**Kick-off: small inspection ROV**

We need a small remotely operated underwater vehicle for integrators who fit each one out for a single site: a dam intake, a fish farm, a harbour wall. They want a bare vehicle that swims and sees, and add their own lamps, sonar or samplers. Plan on 20 a year.

**It must**
- move along and turn about all three axes independently, push with 80 N at standstill along each, and keep all six motions with any one thruster dead;
- work at 100 m in fresh and salt water of 0 to 30 °C, sealed to IP68, with every air-filled space proof-tested at 1.5 times working pressure;
- run on 14.8 V nominal and up to 890 W; an ordinary dive lasts an hour and averages 140 W;
- stop all thrust and float up if link or power fails;
- carry 1 kg of the customer's equipment, trimmed neutral, fixed without touching anything sealed;
- survive 5 g in transport, and knocks on its corners.

**It must fit**
- a launch cage 580 mm long, 450 wide and 370 high, and one person's lift: 12 kg at most;
- our four-core tether, 5 A a core: one pair for data, one for charging with the vehicle shut;
- our camera, a 38 mm square board with M2 holes on 28 and 34 mm squares, looking forward.

**Service:** on site, a thruster is changed without opening the sealed part, and the electronics are reached without removing a thruster.

**Cost:** aim at 6,000 euros a vehicle in parts and labour, with any tooling paid off in the first year.

**Means:** we are a small subsea builder with a general machine shop, an assembly bench and a pressure tank. Local firms cast, weld, mould, form sheet, print in plastic and metal, lay up composites, coat, and assemble circuit boards. Catalogue suppliers cover the rest.

---

**Six motions from 890 W**

I start with power, because it bounds everything else. A tether core of 5 A at 14.8 V carries 74 W, so the energy has to travel with the vehicle. A 4S3P pack of 12.6 Ah holds 186 Wh. With 90% of it used at 140 W, a dive lasts 1.2 hours. The 890 W limit is 60 A, and the computer has to hold the total there, since eight motors at 24 A could ask for 192 A.

Six thrusters can give six motions, but lose one and a motion goes with it. So I need more than six. Four angled thrusters for the horizontal plane and four upright ones would do. For the same power they push about as hard ahead and sideways, and harder upward, but a horizontal push puts 15 A through each of four controllers. Eight sharing the work take 7.5 A each, which halves the resistive heat inside a sealed hull. Four and four also need two different mounts, where eight alike need one and its mirror image.

I therefore set all eight along cube diagonals, one in each corner, so each gives 1/√3 of its thrust to every axis. One thruster in an open duct gives 51 N ahead and 40 N astern at 390 W. Controller losses and electronics take 36 of the 890 W. On its 107 W share each thruster gives 51 × (107/390)^⅔ = 21.5 N ahead and 16.9 N astern. Along any axis four run ahead and four astern: 4 × (21.5 + 16.9)/1.73 = 89 N with open ducts, and about 81 N with the grilles. By symmetry their difference cancels. With the duct lips at 100, 160 and 96 mm from the centre, the levers are 150 mm in yaw, 113 in roll and only 37 in pitch.

The wash leaves sideways at mid-height, exactly where a frame of side panels would be closed. So the frame is two end plates joined by six tubes, with open sides. The ducts lean through bays in the plates, which makes the plates X-shaped. In 5 mm aluminium, each square decimetre would sink with 85 g. In 20 mm HDPE it floats with 10 g, so the plates need no foam. HDPE creeps under screws, so metal sleeves carry the preload of the bracket and retainer screws past it; the bumpers' bolts bear on the plate itself, so their hold after creep has to be tested.

The tubes are carbon, 30 mm across with a 1 mm wall, and plugged so that they float the vehicle as well as join it. For a long tube with a hoop modulus of 50 GPa, buckling comes at 2 × 50,000 × (1/29)³ = 4.1 MPa, or 41 bar. The cross screws go into the plugs beyond the tube's end, so the carbon has no hole.

**Keeping 15 bar out**

The pack is 66.5 × 44.5 × 158 mm, and with boards above it needs a bore of about 108. An acrylic tube with a 6 mm wall buckles at about 10 bar by the long-tube formula, below the 15 bar proof, and it traps heat. I take 6061 aluminium, 114 outside and 108 inside. Under the flats and flutes 2.5 mm of wall is left. Even if the whole wall were that thin, it would buckle at 2 × 69,000/0.89 × (2.5/110.5)³ = 1.8 MPa, or 18 bar. Plain hoop stress at 100 m is 57/2.5 = 23 MPa; I estimate 46 MPa with the bending in the flutes, to be tested.

A flange with an acrylic dome closes the bow, and a cup-shaped end cap the stern. Each has two radial O-rings. Water pressure holds them shut, so the retainers mainly resist pressure from inside, which a relief valve limits to 0.6 bar: 0.06 × 8,900 mm² = 530 N at each end.

The speed controllers lose about 27 W. They sit on a 90 × 6 mm aluminium bridge screwed to the end cap. Over the 62 mm from their middle to the cap, the bridge drops 27 × 0.062/(167 × 0.00054) = 19 K. I expect about 30 K to the water in all.

**Eight wet motors**

A dry motor would need a rotating seal at each shaft, eight chances to leak at 10 bar. I flood the motors instead: coated stator, plastic bushes lubricated by the water, and the cable joint potted in the hub. The outrunner drives the propeller directly. It gives 0.5 N m at 3,500 rpm for 51 N, with 0.6 N m as its peak, and the controller's 30 A covers the 24 A it takes.

Ahead thrust runs from the rotor disc into the rear bush's flange: 51 N on 70 mm² is 0.73 MPa, at about 1.5 m/s. That is hard work for plastic at full thrust, and these bushes are wearing parts. A wear run has to set their life before release.

The thrust line passes 69 mm from the middle of a bracket's two screws, which makes 3.5 N m. The bracket's web is 10.5 thick. Across its screw holes, with about 27 mm of width left, this gives less than 8 MPa in PA12.

An open duct leaves 22 mm between hub and wall, enough for a finger. One ring would still leave slots of 10 mm, for which ISO 13857 asks 80 mm to the blades. So each end has a grille of two rings, 1.6 mm thick. The front one is sintered with the duct: its slots are 6 mm at most and it stands 12 mm from the blades, where 10 is asked. The rear one belongs to the tail cone: its slots are 7.6 mm at most and it stands just over 20 mm off, where 20 is asked. Rings and spokes cover some 650 of the 4,290 mm² at an end. With a drag coefficient of 0.4, which is my guess, the two ends cost 0.4 × 650/4,290 × (4,290/3,640)² = 8.4% of the thrust.

**Twenty a year**

That means 160 ducts. I guess a mould with slides at 15,000 euros, or 94 euros a duct in the first year, so the cost aim rules out moulding. Ducts, propellers, cones, brackets, bumpers and retainers are sintered from nylon powder. That also lets hub, struts, front grille and duct be one piece, and lets a bracket stand at a compound angle without a fixture. Where such a piece needs a thread, it gets a metal insert.

The plates are milled from planed sheet, with every wall square to the face. The hull and its closures are turned, then milled for flats, slots and holes. The tray is laser cut and folded. Motors, controllers, computer, modem, battery and underwater connectors are bought.

Each 6 mm thruster cable leaves the hub in front of a strut, crosses the duct's lip and passes through a shoe, where the bracket pinches it against pull. It runs on along an inner tube, through the stern plate's window, to its own plug on the end cap. Twelve fittings sit there: eight for thrusters, then tether, switch, depth sensor and relief valve. A guard covers them. The tether's second pair charges the pack with the hull shut.

**Last in, first out**

Plugged tubes and hull tube go between the plates, and bumpers and caps lock them. The bow closure goes in next. End cap, bridge, tray and camera are wired and tested as one unit, then slid in from the stern and held by retainers. Finished thrusters follow, on two M4 screws each, then the cable ties and the guard.

For repair, the guard, eight plugs and two eye bolts with their sleeves and retainers come off. Screws in the end cap's ears jack it out with the tray, and no thruster moves. To change a thruster, I take off the guard, pull its plug, cut its ties, undo its two screws and draw their sleeves.

**Against the brief**

- Push of 80 N on each axis: 81 N calculated, with the grilles' estimated loss; to be tested. The upper and lower jets meet beside the frame, and I don't know that loss.
- Six motions with one thruster dead: met by geometry, at reduced force.
- 100 m, IP68 and 15 bar proof: hull and tubes meet it by calculation; closures and fittings are to be tested, and every hull and tube is proved.
- 0 to 30 °C water: controller temperature to be tested. Salt water: not met yet, since bearing tube and hub ring are bare aluminium against stainless steel; both must be anodised.
- 14.8 V, 890 W: met for current, at 60 A. From 50 °C in the pack the computer lowers it, so a full-power run in 30 °C water has to show how long 890 W holds. Pack and power board also bear 90 A for ten seconds; such bursts exceed the limit, so the computer is set to refuse them: it cuts the thrust back when measured volts times amperes pass 890 W. An hour at 140 W: 1.2 hours at rated capacity; at 0 °C to be measured. At full power the charge lasts about 12 minutes.
- Stop and float up: without power the motors stop, on a lost link the computer sets every controller to neutral, a watchdog stops the pulses if the computer hangs, and the switch cuts all drives. I estimate 70 g of lift in fresh water, so each vehicle is trimmed in a tank; to be tested. For the sea about 250 g of ballast goes into the plates' spare holes.
- 1 kg of equipment: met if it is neutral by itself, since the vehicle has only some 70 g of lift to spare. The equipment fastens to the plates' holes and slots, clear of anything sealed. At 5 g, two 8 mm holes in the plate bear 49/320 = 0.15 MPa.
- 5 g in transport: to be tested.
- Corner knocks: bumpers take them end-on and the plates' eyes from the side; to be tested. The dome stands 43.5 mm ahead of the bumpers, so a flat wall meets it first. That favours the view but stays open: the bow needs longer bumpers or a dome guard, unless the buyer, still to be asked, agrees to a bare dome. At the stern the guard takes it.
- Cage: met, 519.5 × 392 × 328 mm in 580 × 450 × 370; the tether's plug, not drawn yet, must fit in the 60 mm left.
- 12 kg: nominally 10 kg, about 10.7 kg with cables by my count; to be weighed. Sea ballast and 1 kg of equipment make it 11.97 kg.
- Tether and camera: met, with 4 A of charge on 5 A pins, and forward-facing posts on the 34 mm square. Both service needs: met, though the guard comes off each time.
- 6,000 euros: not costed; parts and labour must be priced before release. Sintered plastics, one thruster design in eight places (only propeller and bracket come in two hands) and catalogue electronics serve it.

Pitch is the weakest motion, with its 37 mm lever. The vehicle is handled with the switch off. That doesn't protect whoever turns the switch on at launch, so every duct has a grille at both ends. Before release the 80 N has to be tested with the grilles on, since the calculated margin is only 1 N. If it falls short, the ducts must grow.

design.py (build123d, millimetres) builds the pieces and their assembly, and ends with product, the parts list, where each made piece names the folder of its shop programs. Its other words: bodies: what moves as one, the first standing still; joins: how the copies of a body hold; joints: a tree, each at 0 in the pose drawn; cables: drawn only; order: each copy with the way it comes from, and how far; show: about six seconds of the product at work; yearly: how many are made in a year; spec: the ratings, loads, sizes and flows of such a product; drives: what moves each axis; balances: it walks, flies, swims or balances. Part 1 of 3:

FILE: design.py
"""Open-frame underwater vehicle: two end plates, six tubes, one pressure hull and eight oblique thrusters."""
import math
from functools import cache

from build123d import *


# ---------------------------------------------------------------- frame
PLATE_T, PLATE_IN = 20, 167.5                      # thickness; inner face from midships
PLATE_OUT = PLATE_IN + PLATE_T
CORNER_X, CORNER_Z, EYE_R = 169.5, 137.5, 26.5           # corner tubes and the eyes round them
AXIS_Z = CORNER_Z + EYE_R                          # the hull's axis above the floor
SHOULDER = (35.5, 91, 20)                          # top corner of the octagon round the hull: x, z, radius
BAY = [(97.5, 31, 12), (123, 30.5, 30), (156, 42, 20), (166.5, 69, 16)]      # edge of a thruster's bay: x, z, radius
FLANK = [(192, 64, 14), (182, 39, 16), (193, 23, 14)]
WINDOW = [(105.5, 16, 10), (179.5, 29, 14)]
ARM_WINDOW = [(183.5, 70, 4), (187.5, 109, 4), (162, 103.5, 4)]
SLOT_AT, SLOT_STEP, SLOT_L, SLOT_W, SLOTS = (170.5, 43.5), (2.8, 7), 9.5, 3.2, 4
ROW_X, ROW_PITCH, ROW_D, ROW_HOLES = 187, 6, 3, 7
LASH_AT, LASH_D, SPARE_D = (177, 31), 8, 5
HOLE_R, EAR_ANGLE = 75, 22.5                       # hole circle round the hull, and its step
EAR = (HOLE_R * math.cos(math.radians(EAR_ANGLE)), HOLE_R * math.sin(math.radians(EAR_ANGLE)))
CLEAR = {2: 2.4, 2.5: 2.9, 3: 3.4, 4: 4.5, 5: 5.5}
TUBE_D, TUBE_END, INNER_X = 30, 215.5, 85          # the end is that of the plug's head
TUBE_BORE, TUBE_LEAD_L = 28, 1.5                   # bore, and its 15 degree lead-in for the plug's ring
TUBE_SEAT, TUBE_SOCKET, SEAT_EDGE = TUBE_D + 0.3, TUBE_D + 0.5, 0.5      # milled in the plates, sintered in the caps
CROSS_Y = 202                                      # the screws across the tube ends
PLUG_D, PLUG_L, PLUG_HEAD, PLUG_EDGE = TUBE_BORE - 0.2, 38, 20, 0.5      # the cross screw goes into the head, beyond the tube's end
PLUG_RING, PLUG_CORD, PLUG_GLAND_D, PLUG_GLAND_W, PLUG_GLAND = 24, 2, 24.7, 2.7, -34.5       # 18% squeeze, behind 13 of bond
PLUG_BORE, PLUG_HOLLOW = 20, PLUG_L - PLUG_HEAD
BALLAST_BORE, BALLAST_CLEAR, BALLAST_THREAD = 22, 10, 21   # the steel plugs of the bow's lower tubes
WEIGHT_D, WEIGHT_T, WEIGHTS = 32, 3, 2                     # trim weights behind the bow's plate
BUMPER_D, BUMPER_L, BUMPER_EDGE = 2 * EYE_R - 0.5, 36, 3
BOLT_R, BOLT_TILT, BOLT_SEAT, NOTCH_W, CROSS_SEAT = 21.5, 15, 23, 9.5, 20.5
CAP_D, CAP_L, CAP_EAR_T = 37, 31, 12
CAP_BLEND = 4
EAR_R, EAR_SEAT, EAR_BORE = 8, 5, 9
RETAINER_T, RETAINER_SEAT, SCALLOP_Z, SCALLOP_R = 15, 8, 88, 18
RETAINER = [(37, 40, 0), (37, 54, 2), (28, 58, 3), (36.5, 72, 6), (14.5, 85, 5)]
RETAINER_DIP = 81.5
STERN_RETAINER, STERN_RETAINER_T, TONGUE_W = [(22, 48, 0), (22, 81, 6), (14, 89, 4)], 13, 44
EYE_BOLT_L, HEEL_EDGE = 40, 3.5
# Flanged sleeves take the screws' preload past the plastic, by thread: shank, bore, flange, its thickness
SLEEVES, SLEEVE_EDGE = {4: (5.95, 4.2, 8.5, 1), 5: (7.95, 5.2, 14.8, 1.5)}, 0.3
SLEEVE_DRILLED, SLEEVE_SINTERED = {4: 6, 5: 8}, {4: 6.3, 5: 8.3}     # their holes
SLEEVE_SEAT, DOWEL_L = 15, 2                       # an M5 sleeve's flange lies flush in the plate; an M4 sleeve's end is a dowel
SLEEVE_T, SUNK_T = SLEEVES[4][3], SLEEVES[5][3]
SLEEVE_NIP = 0.4                                   # an M4 screw, at 1 N m, draws the plastic tight before its sleeve lands; the plates are planed sheet, +-0.2
SHORT_SLEEVE_L = SLEEVE_T + PLATE_T + DOWEL_L - SLEEVE_NIP
BRACKET_SLEEVE_L, EYE_SLEEVE_L = SHORT_SLEEVE_L + EAR_SEAT, PLATE_T + STERN_RETAINER_T

# ---------------------------------------------------------------- hull
HULL_D = 114
DEPTH_M = 100                                      # working depth
HULL_NECK, HULL_SEAT, HULL_SHOULDER = 111, 111.4, PLATE_IN - 0.2     # the turned ends lie in the plates, the shoulders between them
HULL_BORE, HULL_END, SEAL_BORE, SEAL_DEPTH = 108, 188, 106.5, 24
SEAL_LEAD_L, BORE_RAMP = 3, 2                                        # 15 degree lead-in for the rings
SEAL_LEAD = SEAL_LEAD_L * math.tan(math.radians(15))
FLUTE_R, FLUTE_ANGLES = 1.5, (16, 31)                                # round lengthwise flutes, to each side of the flat top
LAND_Z, FLUTE_DEPTH = 56.5, 0.5                                      # 2.5 of the 3 mm wall is left under flat and flutes
FLANGE_L, FLANGE_BORE, FLANGE_WEB, FLANGE_ROOM = 19, 80, 6, 97       # bore, web and room
SPIGOT_D, SPIGOT_L = SEAL_BORE - 0.2, 22
RADIAL_RING, RADIAL_CORD = 101, 3
GLAND_D, GLAND_W, GLANDS = SEAL_BORE - 5, 3.8, (-7, -15)             # piston glands, 17% squeeze
FACE_RING, FACE_CORD, FACE_W, FACE_DEPTH = 88, 2, 2.7, 1.55
KEY_Z, KEY_FROM, KEY_W, KEY_PLAY = 53.5, 4.5, 5, 0.5                 # slots for the retainers' tongues
LID_Y, LID_T, LID_R, LID_SCREWS = HULL_END + FLANGE_L, 8.5, 53, 8
LID_THREAD, LID_DRILL = 6.4, 7.4
DOME_R, DOME_WALL, DOME_SKIRT, DOME_RIM_D, DOME_RIM_T = 43, 4, 17, 99, 4
STERN_D, STERN_H, STERN_COLLAR, STERN_FLOOR = 105, 30, 12.5, 7       # the end cap is a cup; heights from the hull tube's end
ISLAND_D, ISLAND_T = 54, 3.5                                         # its floor is thicker in the middle
PORT_D, PORT_R, PORT_STEP, SERVICE_R = 10, 39, 36, 14                # M10 x 1.5 fittings
PORT_FLAT, PORT_PLAY, PORT_CORNER = 4, 0.1, 2                        # stem and plain hole have a flat, 9 across
PORT_STEM, ISLAND_STEM, NUT_FLATS, NUT_T = 13, 17, 13, 5
PORT_HEAD, PORT_RING, PORT_CORD, PORT_GROOVE = 16, 11, 1.5, 1.15
PORT_HEAD_T, SOCKET_D, SOCKET_L, ELBOW_Z, ELBOW_L = 6, 12, 6, 17, 14                 # a thruster's socket and its angled plug
TETHER_L, KNOB_D, KNOB_L = 16, 16, 12
JACK_R, JACK_ANGLE, JACK_EAR, JACK_BLEND = 66, 45, 14, 9             # four ears on the end cap, tapped M4 for the guard and for jacking screws
GUARD_D, GUARD_T, GUARD_END, GUARD_SLOT, POST_D = 124, 10, 252.5, (98, 44), 16

# ---------------------------------------------------------------- inside the hull
TRAY_Z, TRAY_T, TRAY_W, TRAY_LIP, TRAY_BEND = 3, 2, 100, 16, 2       # a channel, its lips downward
TRAY_ENDS, FORK_W, FORK_Y, FORK_R, RAIL_X = (-160, 164), 71, 10, 6, 40       # aft of the battery only its two rails go on
DECK_Z = TRAY_Z + TRAY_T
BRIDGE_W, BRIDGE_L, BRIDGE_H, BRIDGE_T = 90, 80, 25, 2 * TRAY_Z      # sawn from 80 x 25 x 6 angle
BRIDGE_END = HULL_END + STERN_H - STERN_FLOOR
TAB_X, TAB_Z, TAB_W, TAB_THREAD, TAB_DRILL = 18, 12, 17, 7.1, 8.2    # two tabs stand on the end cap's floor, between the ports' nuts
RAIL_YS = (140, 160)
CLINCH_D, STANDOFF_L, HANGER_L, BOARD_T = 4.2, 8, 6, 1.6
BOARD_Z = TRAY_Z + STANDOFF_L
PACK_W, PACK_L, PACK_H, PACK_R, PACK_Y = 66.5, 158, 44.5, 11.3, -82  # 4S3P of 21700 cells: 65.1 x 43.4 x 140.4 bare, with strips, protection board and sleeve
XT90_W, XT90_H, XT90_PITCH, XT90_X, XT90_Z = 21, 10.5, 11, -17, -27  # the pack's XT90 socket, in its rear face
SLACK_X, SLACK_Y, SLACK_PITCH = 29, 112, 7.5                         # the plug's leads lie in a loop under the power board: side and end of the inner one
XT90_BASE, XT90_NOSE, XT90_WALL, XT90_L = 6, 10, 1.2, 32
XT90_GRIP = 0.04
CUSHION_W, CUSHION_L, CUSHION_T, PACK_GAP = 60, 150, 2, 1.4          # the foam is squeezed 30%
CRADLE_L, CRADLE_WALL, CRADLE_X, PACK_PLAY = 14, 2, 39, 0.4
CRADLE_Y = PACK_L / 2 + PACK_PLAY + CRADLE_WALL - CRADLE_L / 2
BULKHEAD_D, BULKHEAD_BORE, BULKHEAD_T = SEAL_BORE - 1, 88, 3
BULKHEAD_Y = PACK_L / 2 + PACK_PLAY - PACK_Y
NOSE_D, NOSE_L, NOSE_TAPER = FLANGE_ROOM - 0.6, 10, 2.5              # the bulkhead's spigot, in the bow's flange
HAT_W, HAT_L, HAT_HOLES, HAT_Y, HAT_GAP = 56, 65, (49, 58), -118, 11     # Raspberry Pi HAT outline and holes
HAT_Z = BOARD_Z + BOARD_T + HAT_GAP
COMPUTER_L, SPACER_STUD = 85, 6
MODEM_W, MODEM_L, MODEM_HOLES, MODEM_Y = 60, 40, (52, 32), -18
POWER_W, POWER_L, POWER_HOLES, POWER_Y = 88, 88, (2 * RAIL_X, 80), 63
POWER_Z = DECK_Z - HANGER_L                          # it hangs under the rails, its parts downward
ESC_W, ESC_L, ESC_T, ESC_PITCH = 17, 36, 5, 17.5
ESC_Y = BRIDGE_END - BRIDGE_L + ESC_L / 2          # flush with the bridge's front edge: a straight driver passes the end cap's rim to the phase terminals
ESC_XS = [(k - 1.5) * ESC_PITCH for k in range(4)]
TERMINAL_PITCH, TERMINAL_L, TERMINAL_H, TERMINAL_Z = 5, 8, 15, 10.5  # three screw terminals at each end of a controller
# Sockets and wire pads, from the middle of their boards.
PACK_PADS_Y, PLUS_PADS_Y, MINUS_PADS_Y, PACK_HOLE, ESC_HOLE = -4, 34, 40.5, 4.2, 2.2
SWITCH_SOCKET, MONITOR_SOCKET, CHARGE_SOCKET, FIVE_SOCKET, MODEM_SOCKET = (-8, -21), (25, -8), (36, -19), (-22, -38), (-22, -29)
CELL_SOCKET, WET_SOCKET = (-36, -33), (-28.5, -33)
PULSE_Y, PULSE_PITCH = 27, 2.54
PH_PITCH = 2                                       # JST PH; the switch's leads take the outer two of three ways
HEADER_H, JST_H, VH_H, ZH_H = 8.6, 7, 11, 5.6      # how far the sockets stand off their boards
MODEM_LINK = (-18, -4)
HAT_FIVE, HAT_DEPTH, HAT_LEAK = (22, 14), (22, -1), (22, -14)
HAT_MONITOR, HAT_HEAT, HAT_COMPASS = (-17, 15), (-17, 1), (-17, -12)
CAMERA_W, CAMERA_HOLES, CAMERA_Y, LENS_L = 38, (34, 28), 217.5, 19
CARRIER_D, CARRIER_T, CARRIER_Y, CARRIER_AT = 74, 3, 211, (24, -10)
USB_Z, COMPASS_Z, COMPASS_T = 8, 26, 3
PROBE_X, PROBE_Y, PROBE_Z, PROBE_T = 3.5, PACK_Y + CRADLE_Y + CRADLE_L / 2, -45.5, 3

# ---------------------------------------------------------------- thruster: z toward the nose from the duct's lip, x toward the pad
LIP_AT, CLOCK = (100, 160, 96), 15               # middle of the lip from the hull's middle; turn of the pad
DUCT_R, DUCT_L, LIP_R, THROAT_R, EXIT_R, EXIT_WALL = 48, 52, 2, 39, 44.5, 2.5
DUCT_WAIST, THROAT = (47, -25), (-19, -37)
HUB_R, HUB_TOP, HUB_END, STRUTS, STRUT_T = 20, 15, -8, 3, 5.5
HUB_SEAM = 5
HUB_BORE_R, HUB_FLOOR, BOSS_D, LEDGE_ANGLE = 18, -5, 15.5, 20
PAD_X, PAD_Z, PAD_W, PAD_L, PAD_HOLES = 49, -23, 30, 38, 19          # four M3 on a 19 square
CLIP_ANGLE, CLIP_HOOK, CLIP_SEAT = 16, -5, -40
CLIP_FLOOR, CLIP_BARB, CLIP_PLAY = (44.4, 41), 1.6, 0.4              # floor of the groove at hook and seat
CLIP_LEAD = 1.5                                    # flare of the groove's mouth
RING_D, RING_T, NOSE_TIP, NOSE_SCREW_R, NOSE_SEAT = 41, 3, 41, 14.5, 22
RING_TOP = HUB_TOP + RING_T
TAIL_TOP, TAIL_SHOULDER, TAIL_TIP, TAIL_WALL = -54, -55, -86, 5
SKIRT_END = -50                                    # the propeller's skirt clears the tail cone by 4, and its arms by 2
GRILLE_R, GRILLE_T, GRILLE_L, GRILLE_Z = (26.6, 34.1), 1.6, 6, (-5.5, -57)     # two rings at each end keep fingers out: slots of 6 in front, 7.6 behind
PROP_R, PROP_PITCH, BLADES, BLADE_Z, BLADE_SPAN, BLADE_TURN = 38, 76, 4, -27, 56, 37
CAMBER, BLADE_EDGE = 0.04, 0.8
SHOE_T, SHOE_W, SHOE_HOLES, SHOE_SEAT = 9, 32, (24, 31), 4
CHANNEL_W, CHANNEL_DEPTH = 7, 5.6                  # the bracket pinches the cable in it
BRACKET_T, FOOT_T, ROOT_T, TIP_RECESS = 10.5, 10, 12.5, 1
CABLE_D, CABLE_Z, CABLE_ARCH = 6, 10, 21.5
CABLE_X = PAD_X + SHOE_T - CHANNEL_DEPTH / 2
TIE_W, TIE_T, SHOE_TIE_W = 4.8, 1.2, 3.6
SHOE_TIE_Z = PAD_Z - (PAD_L + SHOE_TIE_W) / 2
BUNDLE_Y, TIED_ANGLES = 138, (26, 6, -14, -34)    # four cables lie against an inner tube: stern upper, bow upper, bow lower, stern lower
WINDOW_X, WINDOW_PITCH = 113, 6.4                   # and pass the stern's window one over another
# The motor
SHAFT_D, SHAFT_RUN, SHAFT_PRESS, SHAFT_TOP, SHAFT_EDGE = 5, 4.96, 5.03, 25, 0.4
BUSH_D, BUSH_L, BUSH_FLANGE, BUSH_T = 7, 5, 11, 1
STEM_D, SEAT_D, STEM_END, STEM_SHOULDER = 12, 9.95, -35, 15
STEM_FIT, WAIST_D, WAIST = STEM_D - 0.05, 10, (2, 14)       # the potting keys into the knurled waist
STATOR_D, STATOR_BORE, STATOR_TOP, STATOR_L, STACK_L, TEETH = 28, 10, -10, 23, 18, 9
LEAD_R, LEAD_STEP, LEAD_D, LEAD_HOLE, WIRE_R = 10, 360 / TEETH, 1.7, 2, 13.5
PHASE_Z, PHASE_RADII, PHASE_ANGLE = 0, (8, 15.6), 52       # the board lies across the hub from the cable, under 13 of resin
JACKET_R, CORE_D = 9, 2.2                          # where the cable's jacket ends, 9 deep in the resin
CAN_D, CAN_BORE, MAGNETS, MAGNET_T = 35, 33, 12, 2
DISC_Z, DISC_T, DISC_LIP, DISC_BOSS, PROP_SCREW_R, VENT_D = -41, 4, 1.5, 0.8, 10, 5
DISC_SPIGOT, PROP_WEB, PROP_BORE, PROP_RIBS = CAN_BORE - 0.05, 4, CAN_D + 0.5, 6
PROP_END = DISC_Z - PROP_WEB
E_GROOVE, E_D, E_T = 4, 9, 0.7                     # DIN 6799 clip: it keeps the disc on the shaft when the thrust is astern
SHAFT_END = DISC_Z - 2.2
COLLAR_D, COLLAR_L, COLLAR_EDGE = 13, 5.5, 0.3
NECK_D, NECK_W, SET_L = 4.4, 3.5, 4                # the set screw stands in a neck of the shaft
COLLAR_Z = RING_TOP + BUSH_T + 0.1
NECK_Z = COLLAR_Z + COLLAR_L / 2

UP = (Align.CENTER, Align.CENTER, Align.MIN)
DOWN = (Align.CENTER, Align.CENTER, Align.MAX)
AFT = (Align.CENTER, Align.MIN, Align.CENTER)
CUT = Mode.SUBTRACT


def polar(r, degrees):
    return r * math.cos(math.radians(degrees)), r * math.sin(math.radians(degrees))


def grid(w, l):
    return [(a * w / 2, b * l / 2) for a in (-1, 1) for b in (-1, 1)]


def corner_arc(a, p, b, r):
    """Start, middle and end of the arc of radius r that rounds the corner at p."""
    u, v = (a - p).normalized(), (b - p).normalized()
    half = math.acos(max(-1, min(1, u.dot(v)))) / 2
    return p + u * (r / math.tan(half)), p + (u + v).normalized() * (r / math.sin(half) - r), p + v * (r / math.tan(half))


def rounded(corners):
    """A face through corners (x, y, radius)."""
    points = [Vector(x, y) for x, y, _ in corners]
    arcs = [corner_arc(points[k - 1], p, points[(k + 1) % len(points)], c[2]) if c[2] else (p, p, p) for k, (p, c) in enumerate(zip(points, corners))]
    edges = []
    for before, arc in zip(arcs[-1:] + arcs, arcs):
        if (arc[0] - before[2]).length > 1e-6:
            edges.append(Edge.make_line(before[2], arc[0]))
        if (arc[0] - arc[2]).length > 1e-6:
            edges.append(Edge.make_three_point_arc(*arc))
    face = Face(Wire(edges))
    return face if face.normal_at().Z > 0 else -face


# ================================================================ frame
def eye_corner(x, z, side):
    """Where the tangent from (x, z) to the eye meets the eye's top line."""
    dx, dz = CORNER_X - x, CORNER_Z - z
    way = math.atan2(dz, dx) + side * math.asin(EYE_R / math.hypot(dx, dz))
    return x + (CORNER_Z + EYE_R - z) / math.tan(way), CORNER_Z + EYE_R, EYE_R


def plate_outline():
    quarter = [SHOULDER, *BAY, eye_corner(*BAY[-1][:2], 1), eye_corner(*FLANK[0][:2], -1), *FLANK]
    half = quarter + [(x, -z, r) for x, z, r in quarter[::-1]]
    return rounded(half + [(-x, z, r) for x, z, r in half[::-1]])


def plate_windows():
    side = WINDOW + [(x, -z, r) for x, z, r in WINDOW[::-1]]
    return [rounded([(a * x, z, r) for x, z, r in side]) for a in (-1, 1)] + [rounded([(a * x, b * z, r) for x, z, r in ARM_WINDOW]) for a, b in grid(2, 2)]


def quartered(places):
    return sorted({(round(a * x, 4) + 0, round(b * z, 4) + 0) for x, z in places for a, b in grid(2, 2)})


BOLT = polar(BOLT_R, 90 + BOLT_TILT)
CORNER_BOLTS = quartered([(CORNER_X + s * BOLT[0], CORNER_Z + s * BOLT[1]) for s in (-1, 1)])
TUBES = quartered([(CORNER_X, CORNER_Z), (INNER_X, 0)])
PLATE_SLOTS = quartered([(SLOT_AT[0] + k * SLOT_STEP[0], SLOT_AT[1] + k * SLOT_STEP[1]) for k in range(SLOTS)])
RETAINER_BOLTS = quartered([(0, HOLE_R)])
PLATE_HOLES = {ROW_D: quartered([(ROW_X, k * ROW_PITCH) for k in range(ROW_HOLES // 2 + 1)]), SLEEVE_DRILLED[4]: quartered([EAR, EAR[::-1]]),
               SPARE_D: quartered([polar(HOLE_R, 2 * EAR_ANGLE)]), CLEAR[5]: CORNER_BOLTS, LASH_D: quartered([LASH_AT])}
PLATE_HOLES.setdefault(SLEEVE_DRILLED[5], []).extend(RETAINER_BOLTS)


@cache
def make_end_plate():
    with BuildPart() as plate:
        with BuildSketch():
            add(plate_outline())
            add(plate_windows(), mode=CUT)
            Circle(HULL_SEAT / 2, mode=CUT)
            with Locations(*TUBES):
                Circle(TUBE_SEAT / 2, mode=CUT)
            with Locations(*PLATE_SLOTS):
                SlotOverall(SLOT_L, SLOT_W, mode=CUT)
            for d, places in PLATE_HOLES.items():
                with Locations(*places):
                    Circle(d / 2, mode=CUT)
        extrude(amount=PLATE_T)
        seats = [e for e in plate.edges().filter_by(GeomType.CIRCLE) if e.is_closed and e.radius > TUBE_D / 2]
        chamfer(seats, SEAT_EDGE)
        with Locations(*RETAINER_BOLTS):
            Cylinder(SLEEVE_SEAT / 2, SUNK_T, align=UP, mode=CUT)
    return plate.part


@cache
def make_tube():
    """Its wall has no hole: it ends short of the cross screws."""
    end, r = TUBE_END - PLUG_HEAD, TUBE_BORE / 2
    half = [(TUBE_D / 2, end), (r + TUBE_LEAD_L * math.tan(math.radians(15)), end), (r, end - TUBE_LEAD_L)]
    with BuildPart() as tube:
        add(revolved(half + [(x, -z) for x, z in half[::-1]]))
    return tube.part


def plug_body(bore):
    """The head takes the cross screw, and bears the water's pressure on the tube's end. The spigot is bonded in, its ring wetted with the epoxy:
    1,000 mm2 of bond hold 2 kN, against 90 N from the hull's relief pressure."""
    with BuildPart(mode=Mode.PRIVATE) as plug:
        Cylinder(TUBE_D / 2, PLUG_HEAD, align=DOWN)
        Cylinder(PLUG_D / 2, PLUG_L, align=DOWN)
        ends = plug.edges().filter_by(GeomType.CIRCLE).sort_by(Axis.Z)
        chamfer([ends[0], ends[-1]], PLUG_EDGE)
        with BuildSketch(Plane.XY.offset(PLUG_GLAND)):
            Circle(TUBE_D / 2)
            Circle(PLUG_GLAND_D / 2, mode=CUT)
        extrude(amount=PLUG_GLAND_W / 2, both=True, mode=CUT)
        with Locations((0, 0, -PLUG_L)):
            Cylinder(bore / 2, PLUG_HOLLOW, align=UP, mode=CUT)
    return plug.part


PLUG_SIDE = Plane((TUBE_D / 2, 0, CROSS_Y - TUBE_END), z_dir=(1, 0, 0))


@cache
def make_tube_plug():
    with BuildPart() as plug:
        add(plug_body(PLUG_BORE))
        with Locations(PLUG_SIDE):
            Hole(5 / 2)
    return plug.part


@cache
def make_ballast_plug():
    """Shuts a lower tube at the bow, where its weight both levels and rights the vehicle."""
    with BuildPart() as plug:
        add(plug_body(BALLAST_BORE))
        with Locations(PLUG_SIDE):
            Hole(4.2 / 2)
            Hole(5 / 2, BALLAST_THREAD)
            Hole(CLEAR[5] / 2, BALLAST_CLEAR)
    return plug.part


@cache
def make_trim_weight():
    with BuildPart() as weight:
        Cylinder(WEIGHT_D / 2, WEIGHT_T, align=UP)
        Hole(CLEAR[5] / 2)
    return weight.part


def sleeve_body(d, length):
    """z = 0 is the flange's outer face, on which head or nut bears."""
    shank, bore, flange, thick = SLEEVES[d]
    with BuildPart(mode=Mode.PRIVATE) as sleeve:
        Cylinder(shank / 2, length, align=DOWN)
        chamfer(sleeve.edges().sort_by(Axis.Z)[0], SLEEVE_EDGE)
        Cylinder(flange / 2, thick, align=DOWN)
        Hole(bore / 2)
    return sleeve.part


@cache
def make_bracket_sleeve():
    """Passes an ear and the plate, and is screwed down on the insert in a bracket's foot."""
    with BuildPart() as sleeve:
        add(sleeve_body(4, BRACKET_SLEEVE_L))
    return sleeve.part


@cache
def make_short_sleeve():
    """For the brackets' screws that pass no ear, and for the guard's."""
    with BuildPart() as sleeve:
        add(sleeve_body(4, SHORT_SLEEVE_L))
    return sleeve.part


@cache
def make_retainer_sleeve():
    with BuildPart() as sleeve:
        add(sleeve_body(5, PLATE_T))
    return sleeve.part


@cache
def make_eye_sleeve():
    """Reaches through plate and stern retainer to the eye bolt's shoulder; its flange spreads the bolt's pull over 120 mm2 of the plate."""
    with BuildPart() as sleeve:
        add(sleeve_body(5, EYE_SLEEVE_L))
    return sleeve.part


def tube_socket():
    """Half the section of the socket for a tube's end, with its lead-in."""
    r, depth = TUBE_SOCKET / 2, TUBE_END - PLATE_OUT + 0.6
    return [(0, 0), (r + 0.6, 0), (r, 0.6), (r, depth), (0, depth)]


def revolved(profile):
    return Solid.revolve(Face(Wire.make_polygon([(r, 0, z) for r, z in profile])), 360, Axis.Z)


@cache
def make_bumper():
    r, w = BUMPER_D / 2, NOTCH_W / 2
    with BuildPart() as bumper:
        Cylinder(r, BUMPER_L, align=UP)
        fillet(bumper.edges().sort_by(Axis.Z)[-1], BUMPER_EDGE)
        add(revolved(tube_socket()), mode=CUT)
        with BuildSketch(Plane.XY.offset(BOLT_SEAT)):       # two flared notches for the bolts' heads
            with PolarLocations(0, 2, 90):
                add(rounded([(BOLT_R - w, -w, w), (BOLT_R + 3.8, -w, 3.5), (BOLT_R + 2, -14, 0), (r + 3, -14, 0),
                             (r + 3, 14, 0), (BOLT_R + 2, 14, 0), (BOLT_R + 3.8, w, 3.5), (BOLT_R - w, w, w)]))
        extrude(amount=BUMPER_L, mode=CUT)
        with Locations((0, BOLT_R), (0, -BOLT_R)):
            Cylinder(CLEAR[5] / 2, BUMPER_L, align=UP, mode=CUT)
        with Locations(Plane((r, 0, CROSS_Y - PLATE_OUT), z_dir=(1, 0, 0))):
            CounterBoreHole(CLEAR[5] / 2, w, r - CROSS_SEAT, r)
    return bumper.part


@cache
def make_tube_cap():
    ear_x = EAR[0] - INNER_X
    with BuildPart() as cap:
        Cylinder(CAP_D / 2, CAP_L, align=UP)
        fillet(cap.edges().sort_by(Axis.Z)[-1], 2)
        with BuildSketch() as ears:
            add(rounded([(ear_x - EAR_R - 3, EAR[1] + EAR_R + 2, EAR_R - 1), (ear_x - 3, 0, 40), (ear_x - EAR_R - 3, -EAR[1] - EAR_R - 2, EAR_R - 1),
                         (ear_x + 4, -EAR[1] - EAR_R + 2, 5), (4, -14, 0), (4, 14, 0), (ear_x + 4, EAR[1] + EAR_R - 2, 5)]))
        extrude(amount=CAP_EAR_T)
        with BuildPart():                                   # the barrel blends into the ears
            with BuildSketch(Plane.XZ):
                add(rounded([(0, 0, 0), (CAP_D, 0, 0), (CAP_D, CAP_EAR_T, 0), (CAP_D / 2, CAP_EAR_T, CAP_BLEND), (CAP_D / 2, CAP_EAR_T + CAP_BLEND + 1, 0), (0, CAP_EAR_T + CAP_BLEND + 1, 0)]))
            revolve(axis=Axis.Z)
            extrude(ears.sketch, amount=CAP_L, mode=Mode.INTERSECT)
        add(revolved(tube_socket()), mode=CUT)
        with Locations((ear_x, EAR[1]), (ear_x, -EAR[1])):
            Cylinder(SLEEVE_SINTERED[4] / 2, CAP_L, align=UP, mode=CUT)
        with BuildSketch(Plane.XY.offset(EAR_SEAT)):        # the heads lie in notches that open outward
            for s in (-1, 1):
                SlotCenterPoint((ear_x + 4, s * (EAR[1] + 3)), (ear_x, s * EAR[1]), EAR_BORE)
        extrude(amount=CAP_L, mode=CUT)
        with Locations(Plane((CAP_D / 2, 0, CROSS_Y - PLATE_OUT), z_dir=(1, 0, 0))):
            Cylinder(NOTCH_W / 2, 3, align=DOWN)            # seat of the cross screw
            Cylinder(CLEAR[5] / 2, 10, align=DOWN, mode=CUT)
    return cap.part


def retainer_body(corners, thickness, hole):
    """Straddles the flange or the end cap, with a tongue in its slot."""
    with BuildPart(mode=Mode.PRIVATE) as body:
        with BuildSketch():
            add(rounded(corners))
            Circle(HULL_D / 2 + KEY_PLAY, mode=CUT)
        extrude(amount=thickness)
        with BuildSketch(Plane.XY.offset(HULL_END + KEY_FROM - PLATE_OUT + KEY_PLAY)):       # tongue
            with Locations((0, KEY_Z + KEY_PLAY)):
                Rectangle(TONGUE_W, 6, align=(Align.CENTER, Align.MIN))
        extrude(amount=KEY_W - 2 * KEY_PLAY)
        with Locations((0, HOLE_R)):
            Cylinder(hole / 2, thickness, align=UP, mode=CUT)
    return body.part


@cache
def make_stern_retainer():
    # Lies between the brackets' screws, so that its eye bolt alone frees it
    with BuildPart() as retainer:
        add(retainer_body([*STERN_RETAINER, *[(-x, z, r) for x, z, r in STERN_RETAINER[::-1]]], STERN_RETAINER_T, SLEEVE_SINTERED[5]))
        chamfer(retainer.edges().group_by(Axis.Z)[-1].sort_by(Axis.Y)[-1], HEEL_EDGE)
    return retainer.part


@cache
def make_hull_retainer():
    with BuildPart() as retainer:
        add(retainer_body([*RETAINER, (0, RETAINER_DIP - 1.2, 25), *[(-x, z, r) for x, z, r in RETAINER[::-1]]], RETAINER_T, CLEAR[5]))
        with Locations((0, SCALLOP_Z, RETAINER_SEAT)):
            Cylinder(SCALLOP_R, RETAINER_T, align=UP, mode=CUT)
        with BuildSketch(Plane.XY.offset(EAR_SEAT)):
            for s in (-1, 1):
                SlotCenterPoint((s * (EAR[1] + 5), EAR[0]), (s * EAR[1], EAR[0]), EAR_BORE)
        extrude(amount=RETAINER_T, mode=CUT)
        with Locations((EAR[1], EAR[0]), (-EAR[1], EAR[0])):
            Cylinder(SLEEVE_SINTERED[4] / 2, RETAINER_T, align=UP, mode=CUT)
    return retainer.part


def thruster_plane(sx, sy, sz):
    """The frame of the thruster in that corner, from the hull's middle."""
    nose, inward = Vector(-1, 1, 1).normalized(), Vector(-1, 0, -1).normalized()
    pad = inward * math.cos(math.radians(CLOCK)) + nose.cross(inward) * math.sin(math.radians(CLOCK))
    mirrored = lambda v: Vector(sx * v.X, sy * v.Y, sz * v.Z)
    return Plane(mirrored(Vector(LIP_AT)), x_dir=mirrored(pad), z_dir=mirrored(nose))


@cache
def make_bracket_right():
    """Its foot lies on y = 0, the plate's inner face, and its origin on the hull's axis."""
    frame = thruster_plane(1, 1, 1)
    face = Plane(frame.from_local_coords((PAD_X + SHOE_T, 0, PAD_Z)) - Vector(0, PLATE_IN, 0), x_dir=frame.y_dir, z_dir=frame.x_dir)
    w, l = SHOE_W / 2, PAD_L / 2
    with BuildPart() as bracket:
        with BuildSketch(face):
            Polygon((w, -l), (w, l), (-8, 48), (-34, 48), (-34, 20), (-w, -l), align=None)
        extrude(amount=BRACKET_T)
        split(bisect_by=Plane.XZ, keep=Keep.TOP)
        with BuildSketch(Plane.XZ):
            with Locations(EAR, EAR[::-1]):
                Circle(EAR_R)
            with Locations(polar(HOLE_R - 2, 45)):
                Rectangle(16, 30, rotation=45)
            make_hull()
        extrude(amount=FOOT_T)
        with BuildSketch(Plane.XZ):                         # the foot is thicker where the web stands on it
            with Locations(polar(EAR[0], 45)):
                SlotOverall(2 * EAR[1] - EAR_BORE - 2, 2 * EAR_R, rotation=-45)
        extrude(amount=ROOT_T)
        with Locations(Plane.XZ):
            with Locations(EAR, EAR[::-1]):
                Cylinder(5 / 2, FOOT_T + 4, align=UP, mode=CUT)      # for M4 inserts
                Cylinder(SLEEVE_SINTERED[4] / 2, DOWEL_L, align=UP, mode=CUT)
                with Locations((0, 0, FOOT_T - TIP_RECESS)):         # the screws end in round recesses
                    Cylinder(EAR_BORE / 2, TIP_RECESS, align=UP, mode=CUT)
        with Locations(face):                               # the foot gives way to the shoe's corner
            Box(SHOE_W + 1, PAD_L + 1, SHOE_T, align=DOWN, mode=CUT)
        with Locations(face.offset(BRACKET_T)):
            with GridLocations(*SHOE_HOLES, 2, 2):
                Hole(CLEAR[3] / 2, BRACKET_T)
    return bracket.part


@cache
def make_bracket_left():
    with BuildPart() as bracket:
        add(mirror(make_bracket_right(), Plane.YZ, mode=Mode.PRIVATE))
    return bracket.part


@cache
def make_shoe():
    """Spaces a thruster off its bracket, and shuts its cable in. z = 0 lies on the pad."""
    with BuildPart() as shoe:
        Box(SHOE_W, PAD_L, SHOE_T, align=UP)
        with Locations((0, 0, SHOE_T)):
            Box(CHANNEL_W, PAD_L, CHANNEL_DEPTH, align=DOWN, mode=CUT)
        with Locations((0, 0, SHOE_T)):
            with GridLocations(PAD_HOLES, PAD_HOLES, 2, 2):
                CounterBoreHole(CLEAR[3] / 2, 3, SHOE_T - SHOE_SEAT)
            with GridLocations(*SHOE_HOLES, 2, 2):
                Hole(3 / 2)
    return shoe.part


# ================================================================ thruster
def across(angle, r):
    """A plane that faces outward at radius r, with its y along the shaft."""
    return Plane((*polar(r, angle), 0), x_dir=(*polar(1, angle + 90), 0), z_dir=(*polar(1, angle), 0))


LEADS = [polar(LEAD_R, 180 + k * LEAD_STEP) for k in (-1, 0, 1)]
WIRES = [polar(WIRE_R, 180 + k * LEAD_STEP) for k in (-1, 0, 1)]
# The cable's three cores pass round the bearing tube and turn down into the board.
CORE_LOW, CORE_HIGH = CABLE_Z - 0.6, CABLE_Z + 1.8
CORES = [[(JACKET_R, s * 1.4, CORE_LOW), (4, s * 8, CORE_LOW), (*wire, CORE_LOW), (*wire, PHASE_Z + BOARD_T)] for s, wire in ((1, WIRES[0]), (-1, WIRES[2]))]
CORES.append([(JACKET_R, 0, CORE_HIGH), (3.5, 7.5, CORE_HIGH), (-5, 7, CORE_HIGH), (*WIRES[1], CORE_HIGH), (*WIRES[1], PHASE_Z + BOARD_T)])
NOSE_SCREWS = [(0, NOSE_SCREW_R), (0, -NOSE_SCREW_R)]
PROP_SCREWS = [(PROP_SCREW_R, 0), (-PROP_SCREW_R, 0)]
PROP_VENTS = [(0, PROP_SCREW_R), (0, -PROP_SCREW_R)]


@cache
def hub_room():
    """The room in the hub, round the inserts' bosses, the bearing tube's boss and the board's two ledges."""
    with BuildPart(mode=Mode.PRIVATE) as room:
        with BuildSketch(Plane.XY.offset(HUB_FLOOR)):
            Circle(HUB_BORE_R)
            with Locations(*[(0, s * (NOSE_SCREW_R + 3)) for s in (-1, 1)]):
                SlotOverall(15, 9, rotation=90, mode=CUT)
        extrude(amount=HUB_TOP - HUB_FLOOR)
        with Locations((0, 0, HUB_FLOOR)):
            Cylinder(BOSS_D / 2, WAIST[0] - HUB_FLOOR, align=UP, mode=CUT)
            with PolarLocations(LEAD_R, 2, 180 - LEDGE_ANGLE, 2 * LEDGE_ANGLE, endpoint=True):
                Box(6, 1.5, PHASE_Z - HUB_FLOOR, align=UP, mode=CUT)
    return room.part


def grille(z):
    """Two rings round the shaft, with rounded edges; their seams lie clear of struts, arms and spokes."""
    with BuildPart(mode=Mode.PRIVATE) as rings:
        with BuildSketch(Plane.XZ.rotated((0, 0, 45))):
            with Locations(*[(r, z) for r in GRILLE_R]):
                SlotOverall(GRILLE_L, GRILLE_T, rotation=90)
        revolve(axis=Axis.Z)
    return rings.part


@cache
def make_duct():
    flare = DUCT_R - 2 * LIP_R
    with BuildPart() as duct:
        with BuildSketch(Plane.XZ):
            with BuildLine():
                ThreePointArc((flare, -LIP_R), (DUCT_R - LIP_R, 0), (DUCT_R, -LIP_R))
                ThreePointArc((DUCT_R, -LIP_R), DUCT_WAIST, (EXIT_R, -DUCT_L))
                Line((EXIT_R, -DUCT_L), (EXIT_R - EXIT_WALL, -DUCT_L))
                TangentArc((THROAT_R, THROAT[1]), (EXIT_R - EXIT_WALL, -DUCT_L), tangent=(0, -1))
                Line((THROAT_R, THROAT[1]), (THROAT_R, THROAT[0]))
                TangentArc((THROAT_R, THROAT[0]), (flare, -LIP_R), tangent=(0, 1))
            make_face()
        revolve(axis=Axis.Z)
        with Locations((0, 0, HUB_END)):
            Cylinder(HUB_R, HUB_TOP - HUB_END, align=UP)
        add(revolved([(HUB_R - 0.4, HUB_SEAM), (HUB_R + 0.4, HUB_SEAM - 0.8), (HUB_R + 0.4, HUB_SEAM + 0.8)]), mode=CUT)
        for k in range(STRUTS):                             # swept back from hub to inlet
            for r, z, chord in ((HUB_R - 2, 1, 14), (THROAT_R + 5, -9.5, 11)):
                with BuildSketch(across(k * 360 / STRUTS, r)):
                    with Locations((0, z)):
                        Ellipse(STRUT_T / 2, chord / 2)
            loft()
        add(grille(GRILLE_Z[0]))                            # carried by the struts
        with BuildSketch(across(0, PAD_X)):
            with Locations((0, PAD_Z)):
                RectangleRounded(PAD_W, PAD_L, 2)
        extrude(amount=-7)
        with Locations(across(0, PAD_X)):
            with Locations(*[(y, PAD_Z + z) for y, z in grid(PAD_HOLES, PAD_HOLES)]):
                Cylinder(4 / 2, 7, align=DOWN, mode=CUT)    # for M3 inserts
        for s in (-1, 1):                                   # grooves for the tail cone's clips
            with BuildSketch(Plane.XZ.rotated((0, 0, s * 90 - CLIP_ANGLE / 2 - 0.3))):
                Polygon((THROAT_R, 1), (THROAT_R, CLIP_HOOK), (CLIP_FLOOR[0], CLIP_HOOK), (CLIP_FLOOR[1], CLIP_SEAT), (THROAT_R - 1, CLIP_SEAT),
                        (THROAT_R - 1, -DUCT_L - 1), (DUCT_R + 1, -DUCT_L - 1), (DUCT_R + 1, 1), align=None)
            revolve(axis=Axis.Z, revolution_arc=CLIP_ANGLE + 0.6, mode=CUT)
            with BuildSketch(across(s * 90, THROAT_R - 2)):     # the groove's mouth flares, to find the hook
                w = EXIT_R * math.sin(math.radians(CLIP_ANGLE / 2))
                Polygon((w - CLIP_LEAD, 2 * CLIP_LEAD - DUCT_L), (CLIP_LEAD - w, 2 * CLIP_LEAD - DUCT_L), (-w - CLIP_LEAD, -DUCT_L), (w + CLIP_LEAD, -DUCT_L), align=None)
            extrude(amount=12, mode=CUT)
        add(hub_room(), mode=CUT)
        with Locations((0, 0, HUB_TOP)):
            Hole(STEM_D / 2 + 0.1)
            with Locations(*LEADS):
                Hole(LEAD_HOLE / 2)
            with Locations(*NOSE_SCREWS):
                Hole(4 / 2, 8)                              # for M3 inserts
        with Locations(across(0, HUB_R + 4)):
            with Locations((0, CABLE_Z)):
                Hole(CABLE_D / 2 + 0.1, 8)                  # the cable fills this hole, and dams the resin
    return duct.part


@cache
def make_nose_cone():
    r = RING_D / 2 - 0.2
    with BuildPart() as cone:
        with BuildSketch(Plane.XZ):
            with BuildLine():
                flank = ThreePointArc((r, RING_TOP), (14.3, 31.5), (2, NOSE_TIP - 0.5))
                TangentArc((0, NOSE_TIP), flank @ 1, tangent=(1, 0))
                Polyline((0, NOSE_TIP), (0, RING_TOP + 15), (8, RING_TOP + 9), (8, RING_TOP), (r, RING_TOP))
            make_face()
        revolve(axis=Axis.Z)
        with Locations((0, 0, NOSE_TIP)):
            with Locations(*NOSE_SCREWS):
                CounterBoreHole(CLEAR[3] / 2, 3.1, NOSE_TIP - NOSE_SEAT)
        with Locations((0, 0, RING_TOP)):                   # drains
            with PolarLocations(14, 4, 162, 48):
                Box(15, 1, 1.2, align=UP, mode=CUT)
    return cone.part


@cache
def make_tail_cone():
    hook, proud, tip = CLIP_FLOOR[0] - CLIP_BARB, 0.3, DUCT_R - 2 * LIP_R - 0.3
    with BuildPart() as cone:
        with BuildSketch(Plane.XZ):
            with BuildLine():
                flank = ThreePointArc((HUB_R, TAIL_SHOULDER), (14.3, -72), (2, TAIL_TIP + 0.6))
                TangentArc((0, TAIL_TIP), flank @ 1, tangent=(1, 0))
                Polyline((0, TAIL_TIP), (0, TAIL_TOP), (HUB_R, TAIL_TOP), (HUB_R, TAIL_SHOULDER))
            make_face()
        revolve(axis=Axis.Z)
        for s in (-1, 1):
            for r, z, chord in ((HUB_R - 8, -63, 14), (EXIT_R - 1.2, 2.5 - DUCT_L, 15)):      # arm
                with BuildSketch(across(s * 90, r)):
                    with Locations((0, z)):
                        Ellipse(2.5, chord / 2)
            loft()
            with BuildSketch(Plane.XZ.rotated((0, 0, s * 90 - CLIP_ANGLE / 2))):                # clip, hooked over the lip
                with BuildLine():
                    ThreePointArc((tip, -LIP_R), (DUCT_R - LIP_R, proud), (DUCT_R + proud, -LIP_R))
                    ThreePointArc((DUCT_R + proud, -LIP_R), (DUCT_WAIST[0] + proud, DUCT_WAIST[1]), (EXIT_R + proud, -DUCT_L))
                    Polyline((EXIT_R + proud, -DUCT_L), (EXIT_R - 0.5, -DUCT_L - 5.2), (EXIT_R - EXIT_WALL, -DUCT_L - 5.2), (EXIT_R - EXIT_WALL, -DUCT_L),
                             (THROAT_R + 0.2, CLIP_SEAT), (CLIP_FLOOR[1] + 0.05, CLIP_SEAT), (CLIP_FLOOR[0] + 0.05, CLIP_HOOK), (CLIP_FLOOR[0] + 0.05, CLIP_HOOK + CLIP_PLAY),
                             (hook, CLIP_HOOK + CLIP_PLAY), (hook, CLIP_HOOK + CLIP_PLAY + 0.8), (tip, -LIP_R))
                make_face()
            revolve(axis=Axis.Z, revolution_arc=CLIP_ANGLE)
        for turn in (0, 180):                               # spokes steady the grille between the arms
            for r, z, chord in ((HUB_R - 8, -63, 14), (GRILLE_R[1], GRILLE_Z[1], 2.4)):
                with BuildSketch(across(turn, r)):
                    with Locations((0, z)):
                        Ellipse(1, chord / 2)
            loft()
        add(grille(GRILLE_Z[1]))
        with BuildSketch(Plane.XZ):                         # hollow
            with BuildLine():
                ThreePointArc((HUB_R - TAIL_WALL, TAIL_SHOULDER), (9.5, -69.5), (0, TAIL_TIP + TAIL_WALL + 1))
                Polyline((0, TAIL_TIP + TAIL_WALL + 1), (0, TAIL_TOP), (HUB_R - TAIL_WALL, TAIL_TOP), (HUB_R - TAIL_WALL, TAIL_SHOULDER))
            make_face()
        revolve(axis=Axis.Z, mode=CUT)
    return cone.part


def foil(chord, thick):
    """A cambered section along x: round at its leading edge, +x, and thin at its trailing edge."""
    def point(s, side):
        half = (thick - BLADE_EDGE * s) * 1.3 * math.sqrt(s) * (1 - s) + BLADE_EDGE / 2 * s
        return chord * (0.5 - s), 4 * CAMBER * chord * s * (1 - s) + side * half
    stations = (0.02, 0.1, 0.3, 0.55, 0.8, 1)
    with BuildSketch(mode=Mode.PRIVATE) as section:
        with BuildLine():
            skin = Spline(*[point(s, 1) for s in stations[::-1]], point(0, 0), *[point(s, -1) for s in stations])
            Line(skin @ 1, skin @ 0)
        make_face()
    return section.sketch


@cache
def make_propeller_right():
    with BuildPart(mode=Mode.PRIVATE) as blade:             # sections of one pitch, thinner toward the tip
        for r, thick in ((HUB_R - 5, 3.6), (HUB_R + 4, 3), (HUB_R + 12, 2.5), (PROP_R + 1, 2.2)):
            wide, high = 2 * r * math.tan(math.radians(BLADE_SPAN / 2)), PROP_PITCH * BLADE_SPAN / 360
            with BuildSketch(across(0, r)):
                with Locations((0, BLADE_Z)):
                    add(foil(math.hypot(wide, high), thick), rotation=math.degrees(math.atan2(high, wide)))
        loft()
        Cylinder(PROP_R, 4 * DUCT_L, mode=Mode.INTERSECT)
    with BuildPart() as propeller:
        with Locations((0, 0, SKIRT_END)):
            Cylinder(HUB_R, HUB_END - 1 - SKIRT_END, align=UP)
            Cylinder(HUB_R - 2, PROP_END - SKIRT_END, align=UP, mode=CUT)
        with PolarLocations(0, BLADES, BLADE_TURN):
            add(blade.part)
        add(revolved([(0, DISC_Z), (PROP_BORE / 2, DISC_Z), (PROP_BORE / 2, HUB_END - 1.6), (PROP_BORE / 2 + 0.6, HUB_END - 1), (0, HUB_END - 1)]), mode=CUT)
        with Locations((0, 0, DISC_Z)):
            with PolarLocations(CAN_D / 2 + 0.8, PROP_RIBS):        # ribs centre it on the rotor
                Cone(0.82, 0.7, 12, align=UP)
            Hole(E_D / 2 + 0.5, PROP_WEB)
            with Locations(*PROP_SCREWS):
                Hole(CLEAR[3] / 2, PROP_WEB)
            with Locations(*PROP_VENTS):
                Hole(VENT_D / 2, PROP_WEB)
    return propeller.part


@cache
def make_propeller_left():
    with BuildPart() as propeller:
        add(mirror(make_propeller_right(), Plane.XZ, mode=Mode.PRIVATE))
    return propeller.part


BEARING_TUBE = [(BUSH_D / 2 + 0.3, RING_TOP), (STEM_FIT / 2 - 0.3, RING_TOP), (STEM_FIT / 2, RING_TOP - 0.3),
                (STEM_FIT / 2, WAIST[1]), (WAIST_D / 2, WAIST[1]), (WAIST_D / 2, WAIST[0]), (STEM_FIT / 2, WAIST[0]),
                (STEM_FIT / 2, HUB_END), (STEM_SHOULDER / 2, HUB_END), (STEM_SHOULDER / 2, STATOR_TOP),
                (SEAT_D / 2, STATOR_TOP), (SEAT_D / 2, STEM_END + 0.3), (SEAT_D / 2 - 0.3, STEM_END),
                (BUSH_D / 2 + 0.3, STEM_END), (BUSH_D / 2, STEM_END + 0.3), (BUSH_D / 2, RING_TOP - 0.3)]


@cache
def make_bearing_tube():
    """Takes its bushes and the stator on the bench, and goes into the hub from behind, up to its shoulder."""
    with BuildPart() as tube:
        add(revolved(BEARING_TUBE))
    return tube.part


@cache
def make_hub_ring():
    """The bright ring behind the nose: it covers the potting, and steadies the bearing tube's end."""
    with BuildPart() as ring:
        Cylinder(RING_D / 2, RING_T, align=UP)
        chamfer(ring.edges().filter_by(GeomType.CIRCLE), 0.3)
        with Locations((0, 0, RING_T)):
            Hole(STEM_D / 2)
            with Locations(*NOSE_SCREWS):
                Hole(CLEAR[3] / 2)
    return ring.part


@cache
def make_bush():
    """ISO 3547 flanged bush 5 x 7 x 5."""
    with BuildPart() as bush:
        Cylinder(BUSH_FLANGE / 2, BUSH_T, align=UP)
        Cylinder(BUSH_D / 2 + 0.015, BUSH_L - BUSH_T, align=DOWN)
        Cylinder(SHAFT_D / 2 + 0.01, 2 * BUSH_L, mode=CUT)
    return bush.part

@cache
def make_stator():
    stack = STATOR_TOP - (STATOR_L - STACK_L) / 2
    with BuildPart() as stator:
        with Locations((0, 0, STATOR_TOP)):
            Cylinder(7, STATOR_L, align=DOWN)
        with BuildSketch(Plane.XY.offset(stack)):           # pole shoes
            Circle(STATOR_D / 2)
            Circle(STATOR_D / 2 - 1.5, mode=CUT)
            with PolarLocations(STATOR_D / 2, TEETH):
                Rectangle(6, 2, mode=CUT)
            with PolarLocations(9.5, TEETH, 180):
                Rectangle(7, 2.5)
        extrude(amount=-STACK_L)
        for k in range(TEETH):                              # windings
            with BuildSketch(across(180 + k * LEAD_STEP, 6.5)):
                with Locations((0, STATOR_TOP - STATOR_L / 2)):
                    RectangleRounded(4.4, STATOR_L - 0.4, 1.5)
            extrude(amount=5.2)
        with Locations(*[(x, y, stack) for x, y in LEADS]):
            Cylinder(LEAD_D / 2, PHASE_Z + BOARD_T - stack, align=UP)
        Cylinder(STATOR_BORE / 2, 4 * STATOR_L, mode=CUT)
    return stator.part


@cache
def make_magnet_ring():
    with BuildPart() as ring:
        with BuildSketch(Plane.XY.offset(DISC_Z + DISC_LIP)):
            Circle(CAN_D / 2)
            Circle(CAN_BORE / 2, mode=CUT)
        extrude(amount=STATOR_TOP - DISC_Z - DISC_LIP)
        with BuildSketch(Plane.XY.offset(STATOR_TOP - 1.5)):
            Circle(CAN_BORE / 2 + 0.5)
            Circle(CAN_BORE / 2 - MAGNET_T, mode=CUT)
            with PolarLocations(CAN_BORE / 2, MAGNETS):
                Rectangle(6, 1.5, mode=CUT)
        extrude(amount=-STACK_L - 2)
    return ring.part


ROTOR_DISC = [(SHAFT_D / 2, DISC_Z), (CAN_D / 2, DISC_Z), (CAN_D / 2, DISC_Z + DISC_LIP), (DISC_SPIGOT / 2, DISC_Z + DISC_LIP),
              (DISC_SPIGOT / 2, DISC_Z + DISC_T - 0.3), (DISC_SPIGOT / 2 - 0.3, DISC_Z + DISC_T), (BUSH_FLANGE / 2, DISC_Z + DISC_T),
              (BUSH_FLANGE / 2, DISC_Z + DISC_T + DISC_BOSS), (SHAFT_D / 2 + 0.3, DISC_Z + DISC_T + DISC_BOSS), (SHAFT_D / 2, DISC_Z + DISC_T + DISC_BOSS - 0.3)]


@cache
def make_rotor_disc():
    with BuildPart() as disc:
        add(revolved(ROTOR_DISC))
        with Locations((0, 0, DISC_Z + DISC_T)):
            with Locations(*PROP_SCREWS):
                Hole(3 / 2, DISC_T)
            with Locations(*PROP_VENTS):
                Hole(VENT_D / 2, DISC_T)
    return disc.part


SHAFT_STEP = DISC_Z + DISC_T + DISC_BOSS
SHAFT_GROOVES = [(NECK_D, NECK_Z - NECK_W / 2, NECK_W), (E_GROOVE, DISC_Z - E_T - 0.05, E_T + 0.05)]      # diameter, start, width


@cache
def make_shaft():
    with BuildPart() as shaft:
        add(revolved([(0, SHAFT_END), (SHAFT_PRESS / 2 - SHAFT_EDGE, SHAFT_END), (SHAFT_PRESS / 2, SHAFT_END + SHAFT_EDGE), (SHAFT_PRESS / 2, SHAFT_STEP), (SHAFT_RUN / 2, SHAFT_STEP),
                      (SHAFT_RUN / 2, SHAFT_TOP - SHAFT_EDGE), (SHAFT_RUN / 2 - SHAFT_EDGE, SHAFT_TOP), (0, SHAFT_TOP)]))
        for d, z, width in SHAFT_GROOVES:
            with BuildSketch(Plane.XY.offset(z)):
                Circle(SHAFT_D)
                Circle(d / 2, mode=CUT)
            extrude(amount=width, mode=CUT)
    return shaft.part


@cache
def make_collar():
    with BuildPart() as collar:
        Cylinder(COLLAR_D / 2, COLLAR_L, align=UP)
        chamfer(collar.edges().filter_by(GeomType.CIRCLE), COLLAR_EDGE)
        Cylinder(SHAFT_D / 2, COLLAR_L, align=UP, mode=CUT)
        with Locations((0, 0, COLLAR_L / 2)):
            Cylinder(3 / 2, COLLAR_D, rotation=(0, 90, 0), align=UP, mode=CUT)
    return collar.part


def phase_outline():
    with BuildSketch(mode=Mode.PRIVATE) as outline:
        Polygon((0, 0), *[polar(2 * HUB_R, 180 + k * PHASE_ANGLE) for k in (-1, 0, 1)], align=None)
        Circle(PHASE_RADII[1], mode=Mode.INTERSECT)
        Circle(PHASE_RADII[0], mode=CUT)
    return outline.sketch


@cache
def make_phase_board():
    """Joins the cable's three cores to the stator's leads."""
    with BuildPart() as board:
        with BuildSketch():
            add(phase_outline())
            with Locations(*LEADS, *WIRES):
                Circle(LEAD_HOLE / 2, mode=CUT)
        extrude(amount=BOARD_T)
    return board.part


@cache
def make_potting():
    """Poured into the open hub; it fills all that tube, board, leads and cable leave."""
    with BuildPart() as potting:
        add(hub_room())
        add(revolved([(0, HUB_END), *BEARING_TUBE[7:1:-1], (0, RING_TOP)]), mode=CUT)
        with BuildSketch(Plane.XY.offset(PHASE_Z)):
            add(phase_outline())
        extrude(amount=BOARD_T, mode=CUT)
        with Locations(*[(x, y, HUB_FLOOR) for x, y in LEADS]):
            Cylinder(LEAD_D / 2, PHASE_Z - HUB_FLOOR, align=UP, mode=CUT)
        with Locations(across(0, HUB_R)):
            with Locations((0, CABLE_Z)):
                Hole(CABLE_D / 2, HUB_R - JACKET_R)
        for core in CORES:
            with BuildLine() as way:
                FilletPolyline(*core, radius=3.1 * CORE_D)
            with BuildSketch(Plane(core[-1])):
                Circle(CORE_D / 2)
            sweep(path=way.line, mode=CUT)
    return potting.part


# ================================================================ hull
FLUTES = [polar(HULL_D / 2 - FLUTE_DEPTH + FLUTE_R, 90 - s * angle) for angle in FLUTE_ANGLES for s in (1, -1)]


@cache
def make_hull_tube():
    """Along x, with the flat lands on top and below."""
    half = [(HULL_SHOULDER, HULL_D / 2), (HULL_SHOULDER, HULL_NECK / 2), (HULL_END - 0.3, HULL_NECK / 2), (HULL_END, HULL_NECK / 2 - 0.3), (HULL_END, SEAL_BORE / 2 + SEAL_LEAD),
            (HULL_END - SEAL_LEAD_L, SEAL_BORE / 2), (HULL_END - SEAL_DEPTH, SEAL_BORE / 2), (HULL_END - SEAL_DEPTH - BORE_RAMP, HULL_BORE / 2)]
    with BuildPart() as tube:
        with BuildSketch():
            Polygon(*half, *[(-x, r) for x, r in half[::-1]], align=None)
        revolve(axis=Axis.X)
        with BuildSketch(Plane.YZ):
            with PolarLocations(0, 2):
                with Locations((0, LAND_Z)):
                    Rectangle(40, 5, align=(Align.CENTER, Align.MIN))
                with Locations(*FLUTES):
                    Circle(FLUTE_R)
        extrude(amount=HULL_END, both=True, mode=CUT)
    return tube.part


LID_HOLES = [polar(LID_R, k * 360 / LID_SCREWS) for k in range(LID_SCREWS)]
FACE_R = (FACE_RING + FACE_CORD) / 2


SPIGOT = [(FLANGE_ROOM / 2, -SPIGOT_L), (SPIGOT_D / 2 - 1, -SPIGOT_L), (SPIGOT_D / 2, -SPIGOT_L + 1), (SPIGOT_D / 2, 0), (HULL_D / 2, 0)]


def spigot_cuts():
    """The glands of the two radial rings, and the slots for the retainers' tongues."""
    with BuildPart(mode=Mode.PRIVATE) as cuts:
        with BuildSketch(*[Plane.XY.offset(z - GLAND_W / 2) for z in GLANDS]):
            Circle(HULL_D / 2)
            Circle(GLAND_D / 2, mode=CUT)
        extrude(amount=GLAND_W)
        with Locations(*[(0, s * (KEY_Z + 5), KEY_FROM) for s in (-1, 1)]):
            Box(TONGUE_W, 10, KEY_W, align=UP)
    return cuts.part


@cache
def make_flange():
    """Carries the dome. z = 0 is the shoulder on the hull tube's end."""
    with BuildPart() as flange:
        add(revolved([*SPIGOT, (HULL_D / 2, FLANGE_L - 0.4), (HULL_D / 2 - 0.4, FLANGE_L), (FLANGE_BORE / 2 + 0.4, FLANGE_L), (FLANGE_BORE / 2, FLANGE_L - 0.4),
                      (FLANGE_BORE / 2, FLANGE_L - FLANGE_WEB), (FLANGE_ROOM / 2, FLANGE_L - FLANGE_WEB)]))
        add(spigot_cuts(), mode=CUT)
        with BuildSketch(Plane.XY.offset(FLANGE_L)):
            Circle(FACE_R + FACE_W / 2)
            Circle(FACE_R - FACE_W / 2, mode=CUT)
        extrude(amount=-FACE_DEPTH, mode=CUT)
        with Locations(*[(x, y, FLANGE_L) for x, y in LID_HOLES]):
            Hole(3 / 2, LID_THREAD)
            Hole(2.5 / 2, LID_DRILL)
    return flange.part


@cache
def make_dome():
    inner = DOME_R - DOME_WALL
    with BuildPart() as dome:
        with BuildSketch(Plane.XZ):
            with BuildLine():
                Polyline((inner, DOME_SKIRT), (inner, 0), (DOME_RIM_D / 2, 0), (DOME_RIM_D / 2, DOME_RIM_T), (DOME_R, DOME_RIM_T), (DOME_R, DOME_SKIRT))
                CenterArc((0, DOME_SKIRT), DOME_R, 0, 90)
                Line((0, DOME_SKIRT + DOME_R), (0, DOME_SKIRT + inner))
                CenterArc((0, DOME_SKIRT), inner, 0, 90)
            make_face()
        revolve(axis=Axis.Z)
    return dome.part


DOME_RING = [(DOME_RIM_D / 2 + 0.2, 0), (HULL_D / 2, 0), (HULL_D / 2, LID_T - 0.5), (HULL_D / 2 - 0.5, LID_T), (DOME_R + 1.5, LID_T), (DOME_R + 0.5, LID_T - 1),
             (DOME_R + 0.5, DOME_RIM_T), (DOME_RIM_D / 2 + 0.2, DOME_RIM_T)]


@cache
def make_dome_ring():
    with BuildPart() as ring:
        add(revolved(DOME_RING))
        with Locations(*[(x, y, LID_T) for x, y in LID_HOLES]):
            Hole(CLEAR[3] / 2)
    return ring.part


THRUSTER_PORTS = {(1, 1): 1, (-1, 1): 2, (-1, -1): 3, (1, -1): 4}        # steps round from the top, by a thruster's end and height
RING_PORTS = [polar(PORT_R, 90 + k * PORT_STEP) for k in range(360 // PORT_STEP)]
SWITCH_PORT, TETHER_PORT, DEPTH_PORT, VENT_PORT = (0, SERVICE_R), (0, -SERVICE_R), (0, PORT_R), (0, -PORT_R)
ISLAND_PORTS = [SWITCH_PORT, TETHER_PORT]
PORTS = RING_PORTS + ISLAND_PORTS
TABS = [(s * TAB_X, TAB_Z) for s in (-1, 1)]
